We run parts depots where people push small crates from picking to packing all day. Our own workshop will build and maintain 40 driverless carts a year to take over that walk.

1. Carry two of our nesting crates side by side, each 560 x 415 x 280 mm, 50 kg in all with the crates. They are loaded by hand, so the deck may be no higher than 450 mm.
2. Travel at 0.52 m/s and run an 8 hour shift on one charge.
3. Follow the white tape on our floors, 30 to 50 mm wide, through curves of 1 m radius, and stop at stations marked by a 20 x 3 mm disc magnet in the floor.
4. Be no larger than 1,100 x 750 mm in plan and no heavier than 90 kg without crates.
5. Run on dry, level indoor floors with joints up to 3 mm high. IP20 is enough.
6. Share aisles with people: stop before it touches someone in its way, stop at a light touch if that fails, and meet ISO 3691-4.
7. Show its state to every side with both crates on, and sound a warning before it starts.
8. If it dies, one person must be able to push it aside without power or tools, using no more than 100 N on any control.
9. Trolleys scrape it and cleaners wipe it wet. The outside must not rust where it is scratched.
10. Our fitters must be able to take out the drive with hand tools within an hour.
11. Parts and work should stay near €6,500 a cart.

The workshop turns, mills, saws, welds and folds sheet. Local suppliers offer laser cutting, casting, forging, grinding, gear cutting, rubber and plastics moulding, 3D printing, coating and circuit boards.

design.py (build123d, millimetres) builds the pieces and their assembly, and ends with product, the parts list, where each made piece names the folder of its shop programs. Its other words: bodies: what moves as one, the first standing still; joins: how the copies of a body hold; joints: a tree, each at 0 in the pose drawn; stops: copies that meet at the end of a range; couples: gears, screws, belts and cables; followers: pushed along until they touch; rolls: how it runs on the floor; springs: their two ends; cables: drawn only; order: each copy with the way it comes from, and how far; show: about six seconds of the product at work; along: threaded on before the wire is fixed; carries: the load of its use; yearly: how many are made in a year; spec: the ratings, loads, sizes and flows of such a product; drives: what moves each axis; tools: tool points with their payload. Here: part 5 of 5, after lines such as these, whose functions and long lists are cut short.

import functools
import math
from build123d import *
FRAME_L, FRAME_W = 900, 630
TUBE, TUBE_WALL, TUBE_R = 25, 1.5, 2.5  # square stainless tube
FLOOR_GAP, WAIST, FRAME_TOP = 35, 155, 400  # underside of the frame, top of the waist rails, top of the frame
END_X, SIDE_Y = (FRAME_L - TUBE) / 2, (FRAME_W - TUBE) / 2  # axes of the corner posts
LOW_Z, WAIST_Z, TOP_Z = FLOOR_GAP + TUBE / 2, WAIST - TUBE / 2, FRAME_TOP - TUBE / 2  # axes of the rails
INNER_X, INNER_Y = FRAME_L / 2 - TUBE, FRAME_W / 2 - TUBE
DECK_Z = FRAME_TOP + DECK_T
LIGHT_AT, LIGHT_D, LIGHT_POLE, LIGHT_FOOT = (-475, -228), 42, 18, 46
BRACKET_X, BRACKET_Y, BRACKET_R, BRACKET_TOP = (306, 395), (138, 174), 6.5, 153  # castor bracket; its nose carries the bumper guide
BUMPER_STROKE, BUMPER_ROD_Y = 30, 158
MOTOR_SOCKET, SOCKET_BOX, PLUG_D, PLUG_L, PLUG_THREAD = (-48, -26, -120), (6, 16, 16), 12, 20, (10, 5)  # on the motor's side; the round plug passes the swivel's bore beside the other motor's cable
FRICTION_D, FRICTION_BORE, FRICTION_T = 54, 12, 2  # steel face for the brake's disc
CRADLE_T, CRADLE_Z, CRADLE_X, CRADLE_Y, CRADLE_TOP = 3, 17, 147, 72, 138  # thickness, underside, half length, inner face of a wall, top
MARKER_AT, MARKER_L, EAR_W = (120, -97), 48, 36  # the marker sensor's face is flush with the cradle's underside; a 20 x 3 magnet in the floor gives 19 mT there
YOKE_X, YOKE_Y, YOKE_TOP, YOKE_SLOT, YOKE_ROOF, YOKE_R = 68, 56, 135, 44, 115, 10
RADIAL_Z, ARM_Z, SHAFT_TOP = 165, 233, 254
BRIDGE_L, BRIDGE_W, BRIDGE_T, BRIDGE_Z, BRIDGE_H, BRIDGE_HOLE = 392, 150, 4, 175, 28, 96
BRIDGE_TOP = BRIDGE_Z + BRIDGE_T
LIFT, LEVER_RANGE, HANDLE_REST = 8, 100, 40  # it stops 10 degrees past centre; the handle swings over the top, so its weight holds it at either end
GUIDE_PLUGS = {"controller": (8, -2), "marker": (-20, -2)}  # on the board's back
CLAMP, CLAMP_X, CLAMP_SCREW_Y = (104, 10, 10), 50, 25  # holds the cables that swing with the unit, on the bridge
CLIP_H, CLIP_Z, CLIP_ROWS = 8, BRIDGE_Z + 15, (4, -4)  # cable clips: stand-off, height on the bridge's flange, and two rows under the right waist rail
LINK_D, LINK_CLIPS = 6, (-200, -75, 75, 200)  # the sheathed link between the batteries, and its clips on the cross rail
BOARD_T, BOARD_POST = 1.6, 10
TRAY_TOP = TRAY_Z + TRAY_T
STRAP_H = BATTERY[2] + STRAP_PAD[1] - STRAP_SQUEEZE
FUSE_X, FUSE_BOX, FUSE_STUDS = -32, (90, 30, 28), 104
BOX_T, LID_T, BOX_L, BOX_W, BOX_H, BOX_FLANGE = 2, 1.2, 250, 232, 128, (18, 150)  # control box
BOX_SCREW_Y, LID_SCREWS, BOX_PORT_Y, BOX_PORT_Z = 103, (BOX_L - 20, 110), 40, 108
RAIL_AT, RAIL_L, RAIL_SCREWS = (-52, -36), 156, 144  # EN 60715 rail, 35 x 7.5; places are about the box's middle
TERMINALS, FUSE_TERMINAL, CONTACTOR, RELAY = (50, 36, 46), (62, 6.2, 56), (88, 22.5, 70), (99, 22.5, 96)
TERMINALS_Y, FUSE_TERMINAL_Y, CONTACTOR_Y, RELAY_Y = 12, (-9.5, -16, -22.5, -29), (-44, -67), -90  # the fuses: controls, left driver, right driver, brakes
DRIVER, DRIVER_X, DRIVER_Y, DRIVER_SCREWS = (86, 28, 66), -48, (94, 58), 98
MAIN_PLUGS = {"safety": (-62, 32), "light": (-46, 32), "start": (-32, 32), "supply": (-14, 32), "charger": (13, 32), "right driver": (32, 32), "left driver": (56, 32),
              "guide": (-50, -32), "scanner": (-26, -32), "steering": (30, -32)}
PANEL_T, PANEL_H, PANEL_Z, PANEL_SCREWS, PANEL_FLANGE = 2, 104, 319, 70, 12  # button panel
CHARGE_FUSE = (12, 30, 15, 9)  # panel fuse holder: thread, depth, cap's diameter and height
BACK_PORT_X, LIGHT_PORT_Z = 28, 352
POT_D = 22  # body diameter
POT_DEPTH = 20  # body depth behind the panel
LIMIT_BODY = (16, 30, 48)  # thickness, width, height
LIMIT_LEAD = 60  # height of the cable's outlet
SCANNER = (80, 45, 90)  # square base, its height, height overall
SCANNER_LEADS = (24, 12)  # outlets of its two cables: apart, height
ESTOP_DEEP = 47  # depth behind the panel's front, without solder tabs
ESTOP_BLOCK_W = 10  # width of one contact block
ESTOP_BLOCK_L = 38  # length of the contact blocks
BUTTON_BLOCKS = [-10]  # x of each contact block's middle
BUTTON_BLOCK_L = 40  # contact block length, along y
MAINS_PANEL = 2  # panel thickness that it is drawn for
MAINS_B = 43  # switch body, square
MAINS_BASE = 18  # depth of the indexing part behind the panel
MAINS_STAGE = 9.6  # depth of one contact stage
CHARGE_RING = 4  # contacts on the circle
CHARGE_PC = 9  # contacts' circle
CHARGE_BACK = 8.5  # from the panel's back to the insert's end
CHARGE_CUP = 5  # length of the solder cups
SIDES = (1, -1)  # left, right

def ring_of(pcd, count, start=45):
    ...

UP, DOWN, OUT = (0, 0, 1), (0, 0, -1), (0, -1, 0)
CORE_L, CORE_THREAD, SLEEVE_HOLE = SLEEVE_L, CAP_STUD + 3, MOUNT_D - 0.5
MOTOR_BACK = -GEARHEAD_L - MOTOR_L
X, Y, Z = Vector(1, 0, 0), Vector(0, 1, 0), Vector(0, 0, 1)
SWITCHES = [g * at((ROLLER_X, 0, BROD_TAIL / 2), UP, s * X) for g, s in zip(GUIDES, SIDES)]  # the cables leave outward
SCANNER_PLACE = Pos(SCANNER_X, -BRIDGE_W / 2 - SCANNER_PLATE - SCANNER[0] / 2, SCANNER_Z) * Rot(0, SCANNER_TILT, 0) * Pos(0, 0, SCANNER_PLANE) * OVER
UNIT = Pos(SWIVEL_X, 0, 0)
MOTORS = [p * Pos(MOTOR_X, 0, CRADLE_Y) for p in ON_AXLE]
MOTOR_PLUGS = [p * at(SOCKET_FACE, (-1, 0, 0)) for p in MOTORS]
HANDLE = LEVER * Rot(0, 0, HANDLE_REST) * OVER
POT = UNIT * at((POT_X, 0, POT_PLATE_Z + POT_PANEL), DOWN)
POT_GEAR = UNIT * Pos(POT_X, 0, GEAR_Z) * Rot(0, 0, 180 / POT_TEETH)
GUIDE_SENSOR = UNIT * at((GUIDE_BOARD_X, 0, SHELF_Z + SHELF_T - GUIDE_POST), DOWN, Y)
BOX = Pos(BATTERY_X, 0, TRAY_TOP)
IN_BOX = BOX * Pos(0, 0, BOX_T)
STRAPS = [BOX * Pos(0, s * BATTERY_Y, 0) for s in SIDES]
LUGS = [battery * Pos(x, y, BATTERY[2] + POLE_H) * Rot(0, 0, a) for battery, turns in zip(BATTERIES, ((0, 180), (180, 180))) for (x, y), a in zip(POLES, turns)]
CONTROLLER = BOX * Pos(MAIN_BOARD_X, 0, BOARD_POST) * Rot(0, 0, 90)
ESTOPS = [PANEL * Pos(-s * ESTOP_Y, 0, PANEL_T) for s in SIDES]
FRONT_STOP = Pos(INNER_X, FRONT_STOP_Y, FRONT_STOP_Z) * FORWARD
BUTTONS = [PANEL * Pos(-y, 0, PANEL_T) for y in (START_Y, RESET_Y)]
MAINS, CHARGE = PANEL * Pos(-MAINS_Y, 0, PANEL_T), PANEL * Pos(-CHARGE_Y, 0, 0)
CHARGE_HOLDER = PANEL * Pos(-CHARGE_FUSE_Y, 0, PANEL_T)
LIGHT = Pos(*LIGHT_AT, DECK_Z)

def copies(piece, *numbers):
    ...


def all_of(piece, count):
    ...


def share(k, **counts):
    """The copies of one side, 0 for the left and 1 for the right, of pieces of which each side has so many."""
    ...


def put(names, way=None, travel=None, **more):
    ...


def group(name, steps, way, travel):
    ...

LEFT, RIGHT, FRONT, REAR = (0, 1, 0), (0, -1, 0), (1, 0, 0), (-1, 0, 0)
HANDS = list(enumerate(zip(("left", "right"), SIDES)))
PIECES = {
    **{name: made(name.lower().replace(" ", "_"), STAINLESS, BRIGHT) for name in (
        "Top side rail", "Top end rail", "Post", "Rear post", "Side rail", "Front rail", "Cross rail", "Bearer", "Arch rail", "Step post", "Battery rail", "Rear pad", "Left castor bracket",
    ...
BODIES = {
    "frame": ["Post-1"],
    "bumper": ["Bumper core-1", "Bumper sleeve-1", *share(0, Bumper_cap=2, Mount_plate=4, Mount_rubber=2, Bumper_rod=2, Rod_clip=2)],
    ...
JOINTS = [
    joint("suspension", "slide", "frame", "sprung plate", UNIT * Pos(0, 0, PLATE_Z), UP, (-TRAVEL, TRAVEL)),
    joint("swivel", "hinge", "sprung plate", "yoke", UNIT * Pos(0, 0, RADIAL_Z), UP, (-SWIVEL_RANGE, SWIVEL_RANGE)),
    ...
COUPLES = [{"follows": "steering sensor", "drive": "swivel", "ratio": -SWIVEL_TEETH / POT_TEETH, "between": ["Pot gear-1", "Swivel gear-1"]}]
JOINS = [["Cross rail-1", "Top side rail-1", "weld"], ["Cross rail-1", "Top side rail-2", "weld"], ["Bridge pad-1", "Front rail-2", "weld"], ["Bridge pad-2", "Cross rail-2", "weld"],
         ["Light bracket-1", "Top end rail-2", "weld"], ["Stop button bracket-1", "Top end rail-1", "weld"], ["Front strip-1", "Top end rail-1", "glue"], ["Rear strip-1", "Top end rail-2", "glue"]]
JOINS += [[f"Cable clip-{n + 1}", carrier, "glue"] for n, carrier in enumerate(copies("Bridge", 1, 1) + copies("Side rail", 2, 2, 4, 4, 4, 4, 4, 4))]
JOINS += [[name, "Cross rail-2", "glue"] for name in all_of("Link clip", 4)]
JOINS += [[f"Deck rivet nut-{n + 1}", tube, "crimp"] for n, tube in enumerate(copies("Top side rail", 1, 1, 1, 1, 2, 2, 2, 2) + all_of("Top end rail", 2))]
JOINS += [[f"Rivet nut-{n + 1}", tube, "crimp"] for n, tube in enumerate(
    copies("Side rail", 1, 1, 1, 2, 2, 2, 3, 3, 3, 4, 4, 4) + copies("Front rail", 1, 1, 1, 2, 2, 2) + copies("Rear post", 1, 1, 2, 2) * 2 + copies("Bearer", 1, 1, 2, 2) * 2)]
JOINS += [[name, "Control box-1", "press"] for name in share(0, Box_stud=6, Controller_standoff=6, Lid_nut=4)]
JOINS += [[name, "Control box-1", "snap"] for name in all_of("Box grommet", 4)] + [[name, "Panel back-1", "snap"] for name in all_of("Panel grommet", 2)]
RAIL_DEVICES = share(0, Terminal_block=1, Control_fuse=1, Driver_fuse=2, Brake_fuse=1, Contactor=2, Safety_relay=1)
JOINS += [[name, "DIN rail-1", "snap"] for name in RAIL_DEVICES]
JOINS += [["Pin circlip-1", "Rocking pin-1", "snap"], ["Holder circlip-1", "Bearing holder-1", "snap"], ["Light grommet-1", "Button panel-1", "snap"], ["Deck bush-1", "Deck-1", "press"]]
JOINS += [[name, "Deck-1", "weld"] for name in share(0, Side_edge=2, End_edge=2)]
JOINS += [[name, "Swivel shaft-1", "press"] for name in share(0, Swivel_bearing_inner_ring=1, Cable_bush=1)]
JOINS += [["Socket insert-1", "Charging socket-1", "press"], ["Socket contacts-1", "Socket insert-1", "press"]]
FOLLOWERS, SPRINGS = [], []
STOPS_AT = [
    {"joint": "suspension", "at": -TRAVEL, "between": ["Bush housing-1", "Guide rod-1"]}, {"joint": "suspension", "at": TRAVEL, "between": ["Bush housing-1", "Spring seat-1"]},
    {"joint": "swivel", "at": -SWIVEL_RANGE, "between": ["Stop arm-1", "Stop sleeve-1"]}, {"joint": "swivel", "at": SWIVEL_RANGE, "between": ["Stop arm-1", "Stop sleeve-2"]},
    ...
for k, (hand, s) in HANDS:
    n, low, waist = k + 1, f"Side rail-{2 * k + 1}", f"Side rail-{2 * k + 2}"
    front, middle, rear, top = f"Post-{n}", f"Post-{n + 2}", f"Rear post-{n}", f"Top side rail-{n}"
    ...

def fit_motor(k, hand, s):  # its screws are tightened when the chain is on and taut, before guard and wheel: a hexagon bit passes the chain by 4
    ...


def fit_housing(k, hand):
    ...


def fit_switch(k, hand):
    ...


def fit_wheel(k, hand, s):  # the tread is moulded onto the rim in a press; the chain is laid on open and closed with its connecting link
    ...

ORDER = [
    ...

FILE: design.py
    # wheels and bumper
    *[put(share(k, Rear_wheel_bracket=1, Rear_wheel=1), DOWN, 100) for k in (0, 1)], put(all_of("Rear wheel screw", 8), DOWN, 25), put(all_of("Rear wheel nut", 8), UP, 15),
    *[put(share(k, Castor_plate=1, Castor_fork=1, Castor_wheel=1), DOWN, 80) for k in (0, 1)],
    *[put(copies("Castor screw", *range(k + 1, 9, 2)), path=[[0, 0, -22], [0, 10 * s, 0], [0, 0, -80]]) for k, s in enumerate(SIDES)], put(all_of("Castor nut", 8), UP, 15),
    put(all_of("Bumper guide", 2), DOWN, 70), put(all_of("Guide washer", 8), DOWN, 15), put(copies("Guide screw", 3, 4, 7, 8), DOWN, 40), put(all_of("Guide nut", 4), UP, 15),
    *group("bumper", [put("Bumper core-1"), put("Bumper sleeve-1", LEFT, CORE_L), put("Bumper cap-1", LEFT, 25), put("Bumper cap-2", RIGHT, 25),
                      *[put(share(k, Mount_plate=2, Mount_rubber=1), REAR, 40) for k in (0, 1)], put(all_of("Bumper rod", 2), REAR, 30), put(all_of("Bumper spring", 2), REAR, 110)], FRONT, 120),
    put(all_of("Rod clip", 2), DOWN, 15), *[step for k, (hand, s) in HANDS for step in fit_switch(k, hand)], put(copies("Guide screw", 1, 2, 5, 6), DOWN, 40),
    # the drive unit is built on the bench and lowered into the front bay
    put(all_of("Bridge spacer", 4), UP, 20),
    *group("drive unit", [
        put("Cradle-1"), put("Axle holder-1", UP, 130), put(all_of("Axle holder screw", 4), DOWN, 20), put("Axle-1", LEFT, 240), put(all_of("Thrust disc", 2), UP, 80),
        *group("yoke", [put("Yoke-1"), put("Rocking bush-1", FRONT, 15), put("Rocking bush-2", REAR, 15)], UP, 120), put("Rocking pin-1", REAR, 80), put("Pin circlip-1", FRONT, 10),
        *[step for fit in (fit_motor, fit_wheel) for k, (hand, s) in HANDS for step in fit(k, hand, s)],
        put("Marker sensor-1", UP, 130), put("Marker nut-1", UP, 60),
        *group("guide sensor", [put("Sensor bracket-1"), put(all_of("Guide board standoff", 2), UP, 20), put("Guide board-1", DOWN, 15), put(all_of("Guide board screw", 2), DOWN, 10)], FRONT, 20),
        put(all_of("Bracket screw", 2), FRONT, 12),
        put("Swivel shaft-1", UP, 20), put(all_of("Shaft screw", 4), UP, 25), put("Motor plug-1", REAR, 8), put("Motor plug-2", FRONT, 8),
        *group("bearing holder", [put("Bearing holder-1"), put(share(0, Swivel_bearing_inner_ring=1, Swivel_bearing_outer_ring=1), UP, 70), put("Swivel spacer-1", UP, 55), put("Shaft spacer-1", UP, 55),
                                  put(share(1, Swivel_bearing_inner_ring=1, Swivel_bearing_outer_ring=1), UP, 25), put("Holder circlip-1", UP, 10)], UP, 100),
        put("Shaft circlip-1", UP, 35),
        *group("bridge", [put("Bridge-1"), put(all_of("Guide rod", 2), UP, 25), put(all_of("Rod washer", 2), DOWN, 20), put(copies("Rod nut", 1, 2), DOWN, 20),
                          put(all_of("Lift cam", 2), UP, 30), put(all_of("Cam ring", 2), UP, 30), put("Lift lever-1", LEFT, 160), put(all_of("Cam pin", 2), UP, 25),
                          put("Lever knob-1", tuple(round(v, 3) for v in Plane(HANDLE).x_dir), 25), put(copies("Cable clip", 1, 2), LEFT, 15)], UP, 100),
        put("Swivel plate-1", UP, 115), put(all_of("Holder screw", 4), UP, 25), *[step for k, name in enumerate(("front", "rear")) for step in fit_housing(k, name)],
        put(all_of("Housing screw", 8), UP, 20),  # tightened once the rods have lined the housings up
        put(all_of("Wheel spring", 2), UP, 100), put(all_of("Spring seat", 2), UP, 35), put(copies("Rod nut", 3, 4), UP, 20),
        put("Stop arm-1", UP, 25), put("Arm set screw-1", LEFT, 15), put("Swivel gear-1", UP, 20), put(all_of("Gear screw", 2), UP, 20), put("Shaft circlip-2", UP, 10), put("Cable bush-1", UP, 12),
        put(all_of("Stop washer", 2), UP, 30), put(all_of("Stop sleeve", 2), UP, 30), put(all_of("Stop screw", 2), UP, 40), put(all_of("Pot post", 2), UP, 15),
        *group("steering sensor", [put("Pot plate-1"), put(["Potentiometer-1", "Pot shaft-1"], UP, 30), put("Pot nut-1", DOWN, 30), put("Pot gear-1", DOWN, 20),
                                   put("Pot set screw-1", tuple(round(v, 3) for v in Plane(POT_GEAR).x_dir), 10)], UP, 40),
        put(all_of("Pot plate screw", 2), UP, 12)], UP, 410),
    put(all_of("Bridge screw", 4), UP, 40), put(all_of("Bridge nut", 4), DOWN, 15),
    put(copies("Cable clip", 3, 4), RIGHT, 15), put(copies("Cable clip", 5, 6), LEFT, 15), put(copies("Cable clip", 7, 8, 9, 10), DOWN, 15), put(all_of("Link clip", 4), REAR, 15),
    put("Cable clamp-1", UP, 30), put("Cable clamp-2", UP, 20), put(all_of("Clamp screw", 2), UP, 30),
    *group("scanner", [put("Laser scanner-1"), put("Scanner bracket-1", LEFT, 10), put(all_of("Scanner screw", 2), LEFT, 15)], UP, 80), put(all_of("Scanner bracket screw", 2), RIGHT, 15),
    # batteries and controls
    put("Battery tray-1", UP, 350),
    *group("control box", [
        put("Control box-1"), put(share(0, Box_stud=6, Controller_standoff=6), DOWN, 15), put(all_of("Lid nut", 4), DOWN, 10), put(copies("Box grommet", 1, 2), FRONT, 10), put(copies("Box grommet", 3, 4), REAR, 10),
        put("DIN rail-1", UP, 135), put(all_of("Motor driver", 2), UP, 135), put(all_of("Box nut", 6), UP, 15), *[put(name, UP, 15) for name in RAIL_DEVICES],
        put("Controller board-1", UP, 125), put(all_of("Controller screw", 6), UP, 10)], UP, 350),
    put(all_of("Box screw", 4), UP, 15), put("Box lid-1", UP, 135), put(all_of("Lid screw", 4), UP, 12), put(all_of("Battery", 2), UP, 350),
    *group("left strap", [put("Battery strap-1"), put("Strap pad-1", DOWN, 180)], UP, 185),
    *group("right strap", [put("Battery strap-2"), put(all_of("Fuse stud", 2), DOWN, 15), put("Strap pad-2", DOWN, 180), put("Fuse holder-1", UP, 15), put(all_of("Fuse nut", 2), UP, 12)], UP, 185),
    put(all_of("Strap screw", 4), UP, 15), put(all_of("Ring lug", 4), UP, 10), put(all_of("Pole screw", 4), UP, 12), put(share(0, Plus_boot=2, Minus_boot=2), UP, 15),
    *group("button panel", [
        put("Button panel-1"), put("Light grommet-1", REAR, 10), *[put(share(k, Stop_button_body=1, Stop_button_head=1), REAR, 20) for k in (0, 1)], put(all_of("Stop button nut", 2), FRONT, 20), put(all_of("Stop button contacts", 2), FRONT, 10),
        put(["Button barrel-1", "Start button-1"], REAR, 25), put(["Button barrel-2", "Reset button-1"], REAR, 25), put(all_of("Button nut", 2), FRONT, 20), put(all_of("Button contacts", 2), FRONT, 10),
        put(share(0, Main_switch_plate=1, Main_switch_knob=1), REAR, 15), put("Main switch-1", FRONT, 15), put(all_of("Main switch screw", 4), REAR, 15),
        put(share(0, Charging_socket=1, Socket_insert=1, Socket_contacts=1), FRONT, 20), put("Socket nut-1", REAR, 15), put("Charging fuse-1", REAR, 35), put("Charging fuse nut-1", FRONT, 35),
        put(all_of("Panel standoff", 2), FRONT, 10), put(copies("Standoff screw", 1, 2), REAR, 12),
        *group("panel back", [put("Panel back-1"), put(all_of("Panel grommet", 2), DOWN, 10)], FRONT, 70), put(copies("Standoff screw", 3, 4), FRONT, 12)], REAR, 70),
    put(all_of("Panel screw", 4), REAR, 15),
    put(["Stop button body-3", "Stop button head-3"], FRONT, 20), put("Stop button nut-3", REAR, 20), put("Stop button contacts-3", REAR, 10),
    # skirts, deck, light and crates
    put("Side skirt-1", LEFT, 20), put(copies("Skirt screw", *range(1, 7)), LEFT, 15), put("Side skirt-2", RIGHT, 20), put(copies("Skirt screw", *range(7, 13)), RIGHT, 15),
    put("Front plate-1", FRONT, 50), put(copies("Skirt screw", *range(13, 19)), FRONT, 15), put("Rear plate-1", REAR, 20), put(copies("Skirt screw", *range(19, 23)), REAR, 15),
    put("Front strip-1", FRONT, 10), put("Rear strip-1", REAR, 60), put("Side strip-1", LEFT, 10), put("Side strip-2", RIGHT, 10), *group("deck", [put("Deck-1"), put(share(0, Side_edge=2, End_edge=2), UP, 20)], UP, 40), put(all_of("Deck screw", 10), UP, 15),
    put("Deck bush-1", UP, 15), put(share(0, Light_stem=1, Green_lamp=1, Amber_lamp=1, Red_lamp=1, Light_cap=1), UP, 20), *[put(f"Light screw-{k + 1}", path=[[0, 0, 16], aside, [0, 0, 400]]) for k, aside in enumerate(([15, 0, 0], [0, 15, 0], [0, -15, 0]))],  # in from beside the lamps
    *[put(share(k, Crate=1, Crate_bail=2), UP, 50) for k in (0, 1)],
]

# ================================================================ wiring
def spot(place, x=0, y=0, z=0):
    return (place * Pos(x, y, z)).position


def cable(d, finish, *runs):
    """Each run is a body and the corners of the way on it; from one run to the next the cable hangs free."""
    through = []
    for body, *corners in runs:
        corners = [Vector(c) for c in corners]
        ways = [(b - a).normalized() for a, b in zip(corners, corners[1:])]
        points = [(corners[0], ways[0])]
        for corner, before, after in zip(corners[1:], ways, ways[1:]):
            half, r = math.radians(before.get_angle(after)) / 2, 3.6 * d
            crown = [(corner + (after - before).normalized() * r * (1 / math.cos(half) - 1), (before + after).normalized())] if half > 0.4 else []
            lead = max(r * math.tan(half), d)
            points += [(corner - before * lead, before), *crown, (corner + after * lead, after)]
        through += [[body, [round(v, 2) for v in p], [round(v, 3) for v in w]] for p, w in points + [(corners[-1], ways[-1])]]
    return {"d": d, "finish": finish + " rubber", "through": through}


def level(point, z):
    return Vector(point.X, point.Y, z)


def hop(a, b, z):
    return "frame", a, level(a, z), level(b, z), b


def pole(size, y, row, across):
    """A screw terminal of a device on the rail; row 1 is its front one."""
    return spot(IN_BOX, RAIL_AT[0] + row * (size[0] - 13) / 2, y + across, size[2] - 11)


def socket(k, x):
    return spot(IN_BOX, DRIVER_X + x, DRIVER_Y[k] + 2, DRIVER[2] + 6)


def plug(name):
    return spot(CONTROLLER, *MAIN_PLUGS[name], BOARD_T + 7)


def port(end, side, across, up, out=0):
    """A point on the way through one of the box's grommets."""
    return spot(BOX, end * (BOX_L / 2 + out), side * BOX_PORT_Y + across, BOX_PORT_Z + up)


def drop(side, across, up, z):
    """Down from height z in the button panel, through its grommet, and forward toward the box."""
    corner = Vector(BACK_PORT_X - FRAME_L / 2 + up, side * BOX_PORT_Y + across, port(-1, side, across, up).Z)
    return level(corner, z), corner


def down_to(point, z):
    return level(point, z), point


def up_from(point, z):
    return point, level(point, z)


def stop_contact(k, end):
    return spot(ESTOPS[k], ESTOP_BLOCK_W / 2, end * (ESTOP_BLOCK_L / 2 - 2), 8 - ESTOP_DEEP)


def front_contact(side):
    """The lower terminals of the front stop button, 1 for the left block."""
    return spot(FRONT_STOP, side * ESTOP_BLOCK_W / 2, 2 - ESTOP_BLOCK_L / 2, 8 - ESTOP_DEEP)


def button_contact(k, depth):
    return spot(BUTTONS[k], BUTTON_BLOCKS[0], 1 - BUTTON_BLOCK_L / 2, -depth)


def motor_cable(k, s):
    """From the driver over the bridge, in an arch into the swivel's bore, and out of the yoke to the motor."""
    start, bore, end = socket(k, 28), UNIT * Pos(3.3 * s, 2 * s, 0), spot(MOTOR_PLUGS[k], z=PLUG_L)
    way = port(1, 1, 3.5 * s, -3)
    return cable(6, "black", ("frame", start, level(start, way.Z), way - X * 40, way + X * 20, (8, way.Y, CLAMP_Z), (RISER[0], way.Y, CLAMP_Z), (RISER[0], way.Y, RISER[1])),
                 ("yoke", spot(bore, z=SHAFT_TOP + 45), spot(bore, z=YOKE_TOP + 5)),
                 ("cradle", spot(bore, z=YOKE_ROOF + 9), spot(bore, z=end.Z), (spot(bore).X, end.Y, end.Z), end))


def into_box(s, tier, across, up):
    """From the end of a waist rail under the cross rail, up the box's front and through its grommet; cables that share this way lie in tiers."""
    rail, z, way = s * (INNER_Y - CLIP_H), UNDER_RAIL - 5 * tier, port(1, s, across, up, 13)
    return (25, rail, z), (way.X, rail, z), (way.X, s * (125 - 3 * tier), z), (way.X, s * (85 - 3 * tier), way.Z), way, port(1, s, across, up, -14)


def to_relay(way, terminal):
    return *way, (-120, terminal.Y, way[-1].Z), *down_to(terminal, way[-1].Z)


def switch_lead(k):
    return spot(SWITCHES[k], 0, LIMIT_BODY[1] / 2, LIMIT_LEAD)


def bumper_cable(start, turn, s, across, up, terminal):
    """Over a castor bracket, along the waist rail, and to the safety relay."""
    rail = s * (INNER_Y - CLIP_H)
    return cable(4, "yellow", ("frame", start, turn, (BRACKET_X[0] - 5, rail, WAIST_Z), (60, rail, WAIST_Z), *to_relay(into_box(s, 0, across, up), terminal)))


def from_scanner(k):
    """Out of the scanner's back, down behind the castor bracket, and along the underside of the right waist rail."""
    outlet, row = [spot(SCANNER_PLACE, -SCANNER[0] / 2 - out, -SIDES[k] * SCANNER_LEADS[0] / 2, SCANNER_LEADS[1]) for out in (0, 30)], CLIP_ROWS[k] - SIDE_Y
    return *outlet, (315, row + 60, UNDER_RAIL + 3), (285, row, UNDER_RAIL), (55, row, UNDER_RAIL)

def motor_feed(k):
    """From the second contactor round the back of the rail's devices to a driver's plus."""
    x, z = -280 + 6 * k, 153 - 5 * k
    return cable(3, "red", ("frame", *up_from(second_contactor(-1, -WAYS[k]), z), (x, -55, z), (x, DRIVER_Y[k] - 25, z), *down_to(socket(k, -33), z)))


def charge_lead(y, z):
    """Out of the charging socket's back."""
    return [spot(CHARGE, y, z, -CHARGE_BACK - CHARGE_CUP - out) for out in (0, 28)]


terminal, control_fuse, left_fuse, right_fuse, brake_fuse, first_contactor, second_contactor, relay = (functools.partial(pole, *device) for device in (
    (TERMINALS, TERMINALS_Y), *[(FUSE_TERMINAL, y) for y in FUSE_TERMINAL_Y], *[(CONTACTOR, y) for y in CONTACTOR_Y], (RELAY, RELAY_Y)))
WAYS = (8.4, 2.8, -2.8, -8.4)  # across the first contactor: left driver, right driver, brakes, and the coil with the NC contact; on the second they lie the other way round
LEFT_PLUS, LEFT_MINUS, RIGHT_PLUS, RIGHT_MINUS = (spot(lug, 21, 0, 2.5) for lug in LUGS)
FUSE_IN, FUSE_OUT = (spot(STRAPS[1], FUSE_X + s * FUSE_BOX[0] / 2, 0, STRAP_H + 17) for s in SIDES)
SWITCH_IN, SWITCH_OUT = (spot(MAINS, s * (MAINS_B / 2 - 1.5), -MAINS_B / 4, -MAINS_PANEL - MAINS_BASE - MAINS_STAGE / 2) for s in SIDES)
CHARGE_IN, CHARGE_OUT = spot(CHARGE_HOLDER, z=-CHARGE_FUSE[1]), spot(CHARGE_HOLDER, 0, CHARGE_FUSE[0] / 2 - 0.7, 7 - CHARGE_FUSE[1])
CHARGE_PLUS, CHARGE_MINUS, CHARGE_LOCK = (charge_lead(*ring_of(CHARGE_PC, CHARGE_RING)[k]) for k in (0, 2, 3))
LINK_X = -TUBE / 2 - CLIP_H  # the link between the blocks runs ahead of the box, so that the lid lifts off
CLAMP_Z, CLIP_Y, RISER, UNDER_RAIL = BRIDGE_TOP + CLAMP[1], BRIDGE_W / 2 + CLIP_H, (80, 305), WAIST - TUBE - 8
PORT_Z, PAN_Z = TRAY_TOP + BOX_PORT_Z, PANEL_Z - PANEL_H / 2 + 17  # heights at which cables run in the box and in the button panel

# Rails
#   24 V battery rail: two 12 V 40 Ah blocks in series, joined by a short-circuit-proof sheathed lead; 15 A fuse, main switch (16 A), 2.5 mm2 to the terminal block's three plus ways; 12 A at most
#   24 V motor rails:  for each driver a 6.3 A fuse and a pole of 10 A in each of two contactors in series, 1.5 mm2; 3.5 A rated, 5.3 A at the current limit
#   24 V brake rail:   1 A fuse and the third poles of both contactors, apart from the drivers' rails, which the coasting motors keep alive; 0.6 A
#   24 V control rail: 5 A fuse, controller board, and from it the safety relay, the scanner and the contactors' coils; 0.7 A
#   0 V:               the terminal block's three minus ways are the star point: 2.5 mm2 from the battery, 1.5 mm2 to each driver (5.6 A with its brake), and a lead each for controller and charger.
#                      The drivers' signals are opto-isolated, so no motor current passes the controller
#   charging:          an outside charger of 29 V and 3 A, the socket with shrouded contacts, a 5 A fuse on the panel, and the battery's side of the main switch, so the cart charges switched off.
#                      A link in the charger's plug holds the drivers' release line low
#   5 V logic rail:    the controller board's converter, 0.5 A; it feeds the guide board and the potentiometer
# Plugs on the controller, with cores of 0.22 mm2: JST XH start 2 ways, steering 3, light 4, safety 5, drivers 6, guide 8; JST PH charger 2, service 3, scanner 4. Only the drivers' are alike
# Loads and inputs
#   left, right motor    its driver; 6 mm cable with 3 x 0.75 mm2, five Hall cores (the encoder) and two brake cores. It is fed from the box through the swivel's bore, round plug first
#   left, right brake    plus from the brake rail, minus by the driver's brake output, a varistor across the coil; 0.3 A; 3 mm lead from the motor's socket
#   guide board          controller, plug "guide"; 4 mm cable through the swivel's bore. The marker sensor, which finds a magnet in the floor at each station, plugs into the guide board
#   potentiometer        controller, plug "steering"; 3 mm cable
#   laser scanner        yellow 4 mm cable to the safety relay: each of its two OSSD feeds one contactor's coil through a contact of the relay, and it restarts only if both contactors' NC contacts have closed.
#                        Black 4 mm cable to the controller, plug "scanner": its supply and both warning fields, which the controller reads. The drivers give creep speed unless the far one is clear
#   tower light          controller, three low-side outputs on plug "light"; 4 mm cable. The buzzer sounds with the amber lamp, which flashes before a start and while the cart runs
#   start button         controller, plug "start"
#   reset button         safety relay, in series with the NC contacts of both contactors, so that a welded one bars the next start
#   stop buttons, bumper switches    two NC contacts each, one in either channel of the safety relay; 4 mm cables of four cores. The left bumper switch is wired through the front stop button. The relay drops both contactors, which cut the drivers and the brake coils
CABLES = [
    cable(3.6, "red", ("frame", RIGHT_PLUS, (FUSE_IN.X + 30, RIGHT_PLUS.Y, RIGHT_PLUS.Z), FUSE_IN + X * 30, FUSE_IN)),
    cable(3.6, "red", ("frame", FUSE_OUT, FUSE_OUT - X * 40, (-390, -10, 225), (-427, -36, 225), (-427, -36, SWITCH_IN.Z), SWITCH_IN)),
    cable(3.6, "red", ("frame", SWITCH_OUT, *drop(1, -3, -5, SWITCH_OUT.Z), port(-1, 1, -3, -5, -10), *down_to(terminal(-1, -15), 150))),
    cable(LINK_D, "black", ("frame", LEFT_PLUS, *[(LINK_X, end.Y, z) for end, z in ((LEFT_PLUS, LEFT_PLUS.Z), (LEFT_PLUS, WAIST_Z), (RIGHT_MINUS, WAIST_Z), (RIGHT_MINUS, RIGHT_MINUS.Z))], RIGHT_MINUS)),
    cable(3.6, "black", ("frame", LEFT_MINUS, LEFT_MINUS - X * 55, port(-1, 1, 5, -1, 27), port(-1, 1, 5, -1, -25), *down_to(terminal(-1, 15), PORT_Z - 1))),
    cable(2.4, "red", ("frame", *CHARGE_PLUS, (CHARGE_PLUS[1].X, CHARGE_IN.Y, CHARGE_IN.Z), CHARGE_IN)),
    cable(2.4, "red", ("frame", *up_from(CHARGE_OUT, PANEL_Z + 30), (-427, -36, PANEL_Z + 30), (-427, -36, SWITCH_IN.Z), SWITCH_IN)),
    cable(2.4, "black", ("frame", *CHARGE_MINUS, level(CHARGE_MINUS[1], PAN_Z), *drop(1, -4, 3, PAN_Z), port(-1, 1, -4, 3, -14), *down_to(terminal(-1, 9), PORT_Z + 3))),
    cable(3, "grey", ("frame", *CHARGE_LOCK, level(CHARGE_LOCK[1], PAN_Z + 4), *drop(1, 1, 5, PAN_Z + 4), port(-1, 1, 1, 5, -18), *down_to(plug("charger"), PORT_Z + 5))),
    *[cable(d, "red", way) for k, (d, source, fuse, z) in enumerate(((3, terminal(-1, -3), left_fuse, 130), (3, terminal(-1, -9), right_fuse, 130), (2.4, terminal(1, -3), brake_fuse, 136)))
      for way in (hop(source, fuse(1, 0), z), hop(fuse(-1, 0), first_contactor(-1, WAYS[k]), 137), hop(first_contactor(1, WAYS[k]), second_contactor(1, -WAYS[k]), 148 - 5 * k))],
    *[motor_feed(k) for k in (0, 1)],
    *[cable(3, "black", hop(terminal(1, across), socket(k, -23), 153 - 5 * k)) for k, across in enumerate((3, 9))],
    *[cable(2.4, "red", ("frame", *up_from(second_contactor(-1, -WAYS[2]), 158), (-225, -60, 158), *down_to(socket(k, 21), 158))) for k in (0, 1)],
    cable(2.4, "red", hop(terminal(1, -15), control_fuse(-1, 0), 124)),
    cable(2.4, "red", hop(control_fuse(1, 0), plug("supply") - Y * 2.5, 124)),
    cable(2.4, "black", hop(terminal(1, 15), plug("supply") + Y * 2.5, 115)),
    cable(3, "grey", hop(relay(1, 2.8), plug("safety"), 162)),
    cable(3, "grey", hop(relay(1, 8.4), first_contactor(-1, WAYS[3]), 163)),
    cable(3, "grey", hop(relay(-1, 8.4), second_contactor(-1, -WAYS[3]), 162)),
    *[cable(3, "grey", hop(socket(k, 0), plug(f"{hand} driver"), 150)) for k, (hand, s) in HANDS],
    cable(4, "yellow", ("frame", *up_from(stop_contact(1, -1), PAN_Z), *drop(-1, -5, 0, PAN_Z), port(-1, -1, -5, 0, -12), *down_to(relay(-1, -2.8), PORT_Z))),
    cable(4, "yellow", hop(stop_contact(0, 1), stop_contact(1, 1), PANEL_Z + 38)),
    cable(4, "yellow", ("frame", switch_lead(0), switch_lead(0) + Y * 30, level(front_contact(-1), 200), front_contact(-1))),
    bumper_cable(front_contact(1), level(front_contact(1), WAIST_Z), 1, 3, 6, relay(1, -2.8)),
    bumper_cable(switch_lead(1), switch_lead(1) - Y * 60, -1, -3, 6, relay(1, -8.4)),
    cable(3, "grey", ("frame", *up_from(button_contact(0, 44), PAN_Z + 4), *drop(-1, 4, 4, PAN_Z + 4), port(-1, -1, 4, 4, -120), *down_to(plug("start"), PORT_Z + 4))),
    cable(3, "grey", ("frame", *up_from(button_contact(1, 49), PAN_Z - 2), *drop(-1, -2, 5, PAN_Z - 2), port(-1, -1, -2, 5, -16), *down_to(relay(-1, -8.4), PORT_Z + 5))),
    cable(4, "black", ("frame", spot(LIGHT, z=40), (*LIGHT_AT, LIGHT_PORT_Z), (-427, LIGHT_AT[1], LIGHT_PORT_Z), (-427, LIGHT_AT[1], PAN_Z), *drop(-1, -1, -5, PAN_Z),
                       port(-1, -1, -1, -5, -120), *down_to(plug("light"), PORT_Z - 5))),
    *[motor_cable(k, s) for k, (hand, s) in HANDS],
    *[cable(3, "black", ("cradle", spot(m, *MOTOR_SOCKET[:2], MOTOR_SOCKET[2] - SOCKET_BOX[2] / 2), *[spot(m, x, y, MOTOR_BACK - FRICTION_T - 12) for x, y in (MOTOR_SOCKET[:2], (-40, 40), (0, 40), (0, 21))]))
      for m in MOTORS],
    cable(4, "grey", ("frame", *up_from(plug("guide"), PORT_Z - 6), port(1, -1, 1, -6, -12), port(1, -1, 1, -6, 14), (8, 1 - BOX_PORT_Y, CLAMP_Z), (RISER[0], 1 - BOX_PORT_Y, CLAMP_Z), (RISER[0], 1 - BOX_PORT_Y, RISER[1])),
          ("yoke", spot(UNIT, 2.7, -4.6, SHAFT_TOP + 50), spot(UNIT, 2.7, -4.6, YOKE_TOP + 5)),
          ("cradle", spot(UNIT, 2.7, -4.6, YOKE_ROOF + 9), spot(UNIT, 2.7, -4.6, 106), spot(UNIT, 2.7, -45, 106), spot(UNIT, 40, -45, 126), *down_to(spot(GUIDE_SENSOR, *GUIDE_PLUGS["controller"], -7), 126))),
    cable(3, "black", ("cradle", *up_from(spot(UNIT, *MARKER_AT, CRADLE_Z + MARKER_L + 8), 88), spot(UNIT, 152, -68, 88), *down_to(spot(GUIDE_SENSOR, *GUIDE_PLUGS["marker"], -7), 88))),
    cable(3, "grey", ("frame", *up_from(plug("steering"), PORT_Z + 2), port(1, 1, -5, 2, -12), port(1, 1, -5, 2, 17), (0, CLIP_Y, CLIP_Z), (130, CLIP_Y, CLIP_Z), (135, CLIP_Y - 15, 260)),
          ("sprung plate", *[spot(POT, 0, -POT_D / 2 - out, -POT_DEPTH / 2) for out in (25, 0)])),
    cable(4, "yellow", ("frame", *from_scanner(0), *to_relay(into_box(-1, 1, -5, 2), relay(-1, 2.8)))),
    cable(4, "black", ("frame", *from_scanner(1), *into_box(-1, 2, -5, -2), *down_to(plug("scanner"), PORT_Z - 2))),
]

product = {
    "name": "Tape-following cart for two crates",
    "yearly": 40,
    "pieces": PIECES,
    "bodies": BODIES,
    "joins": JOINS,
    "joints": JOINTS,
    "stops": STOPS_AT,
    "couples": COUPLES,
    "followers": FOLLOWERS,
    "springs": SPRINGS,
    # 0.19 N m x 45 at 70 % gives 6 N m; the drivers limit the current to 1.5 times that. 3000 rpm / 45 gives 0.52 m/s
    "drives": [{"joint": f"{hand} wheel", "by": share(k, Motor=1, Rotor=1), "rated": 6, "peak": 9, "speed": 400, "brake": True} for k, (hand, s) in HANDS],
    # The brakes skid the wheels at 0.15 g; the deck's textured powder coat holds the crates to 0.5 g, and its raised edge beyond that.
    # The scanner's fields are 800 wide and reach from the bumper. Its protective field of 0.5 m drops the contactors at any speed: from 0.52 m/s the cart stops in 161, 68 in 130 ms of delay and 93 of skid.
    # Its near warning field of 0.7 m makes the controller stop the cart, and its far one of 1.2 m slows it to 0.15 m/s.
    # The plane falls from 165 at the bumper to 39 at 1.2 m, so all that the bumper can meet lies in the far field for 270 of the way; the controller then holds creep speed for 1.2 m more.
    # From 0.15 m/s the bumper stops it in 25 of its 30: 6.5 to open a switch, 10.5 in the 70 ms of relay, contactor and brake, and 8 of skid.
    "tools": [{"on": "Deck-1", "at": [0, 0, DECK_Z], "payload_kg": 50}],
    "rolls": {"along": [1, 0, 0], "wheels": [[f"{hand} {wheel}", f"{piece}-{k + 1}"] for k, (hand, s) in HANDS
                                             for wheel, piece in (("wheel", "Wheel tread"), ("castor wheel", "Castor wheel"), ("rear wheel", "Rear wheel"))]},
    "cables": CABLES,
    "order": ORDER,
    "show": [{"light": True, "seconds": 0.5}, {"move": {"roll": 500}, "seconds": 1.5}, {"move": {"swivel": 50}, "seconds": 0.8}, {"move": {"swivel": -50}, "seconds": 1.2}, {"move": {"swivel": 0}, "seconds": 0.8},
             {"move": {"suspension": 8, "rock": 3}, "seconds": 0.4}, {"move": {"suspension": 0, "rock": 0}, "seconds": 0.4},
             {"move": {"roll": 800}, "seconds": 1}, {"move": {"bumper": BUMPER_STROKE}, "seconds": 0.4}, {"move": {"bumper": 0}, "seconds": 0.4},
             {"move": {"lift": 33}, "seconds": 0.3}, {"move": {"lift": 65, "suspension": LIFT}, "seconds": 0.4}, {"move": {"lift": LEVER_RANGE}, "seconds": 0.3}],
    "carries": [{"on": ["Deck-1"], "newtons": 500}],
    "spec": {"grams": 72000, "volts": 24, "watts": 48, "run_hours": 8, "ip": 20},  # grams should read 80000, with cables; for dry halls: the control box has vents
}
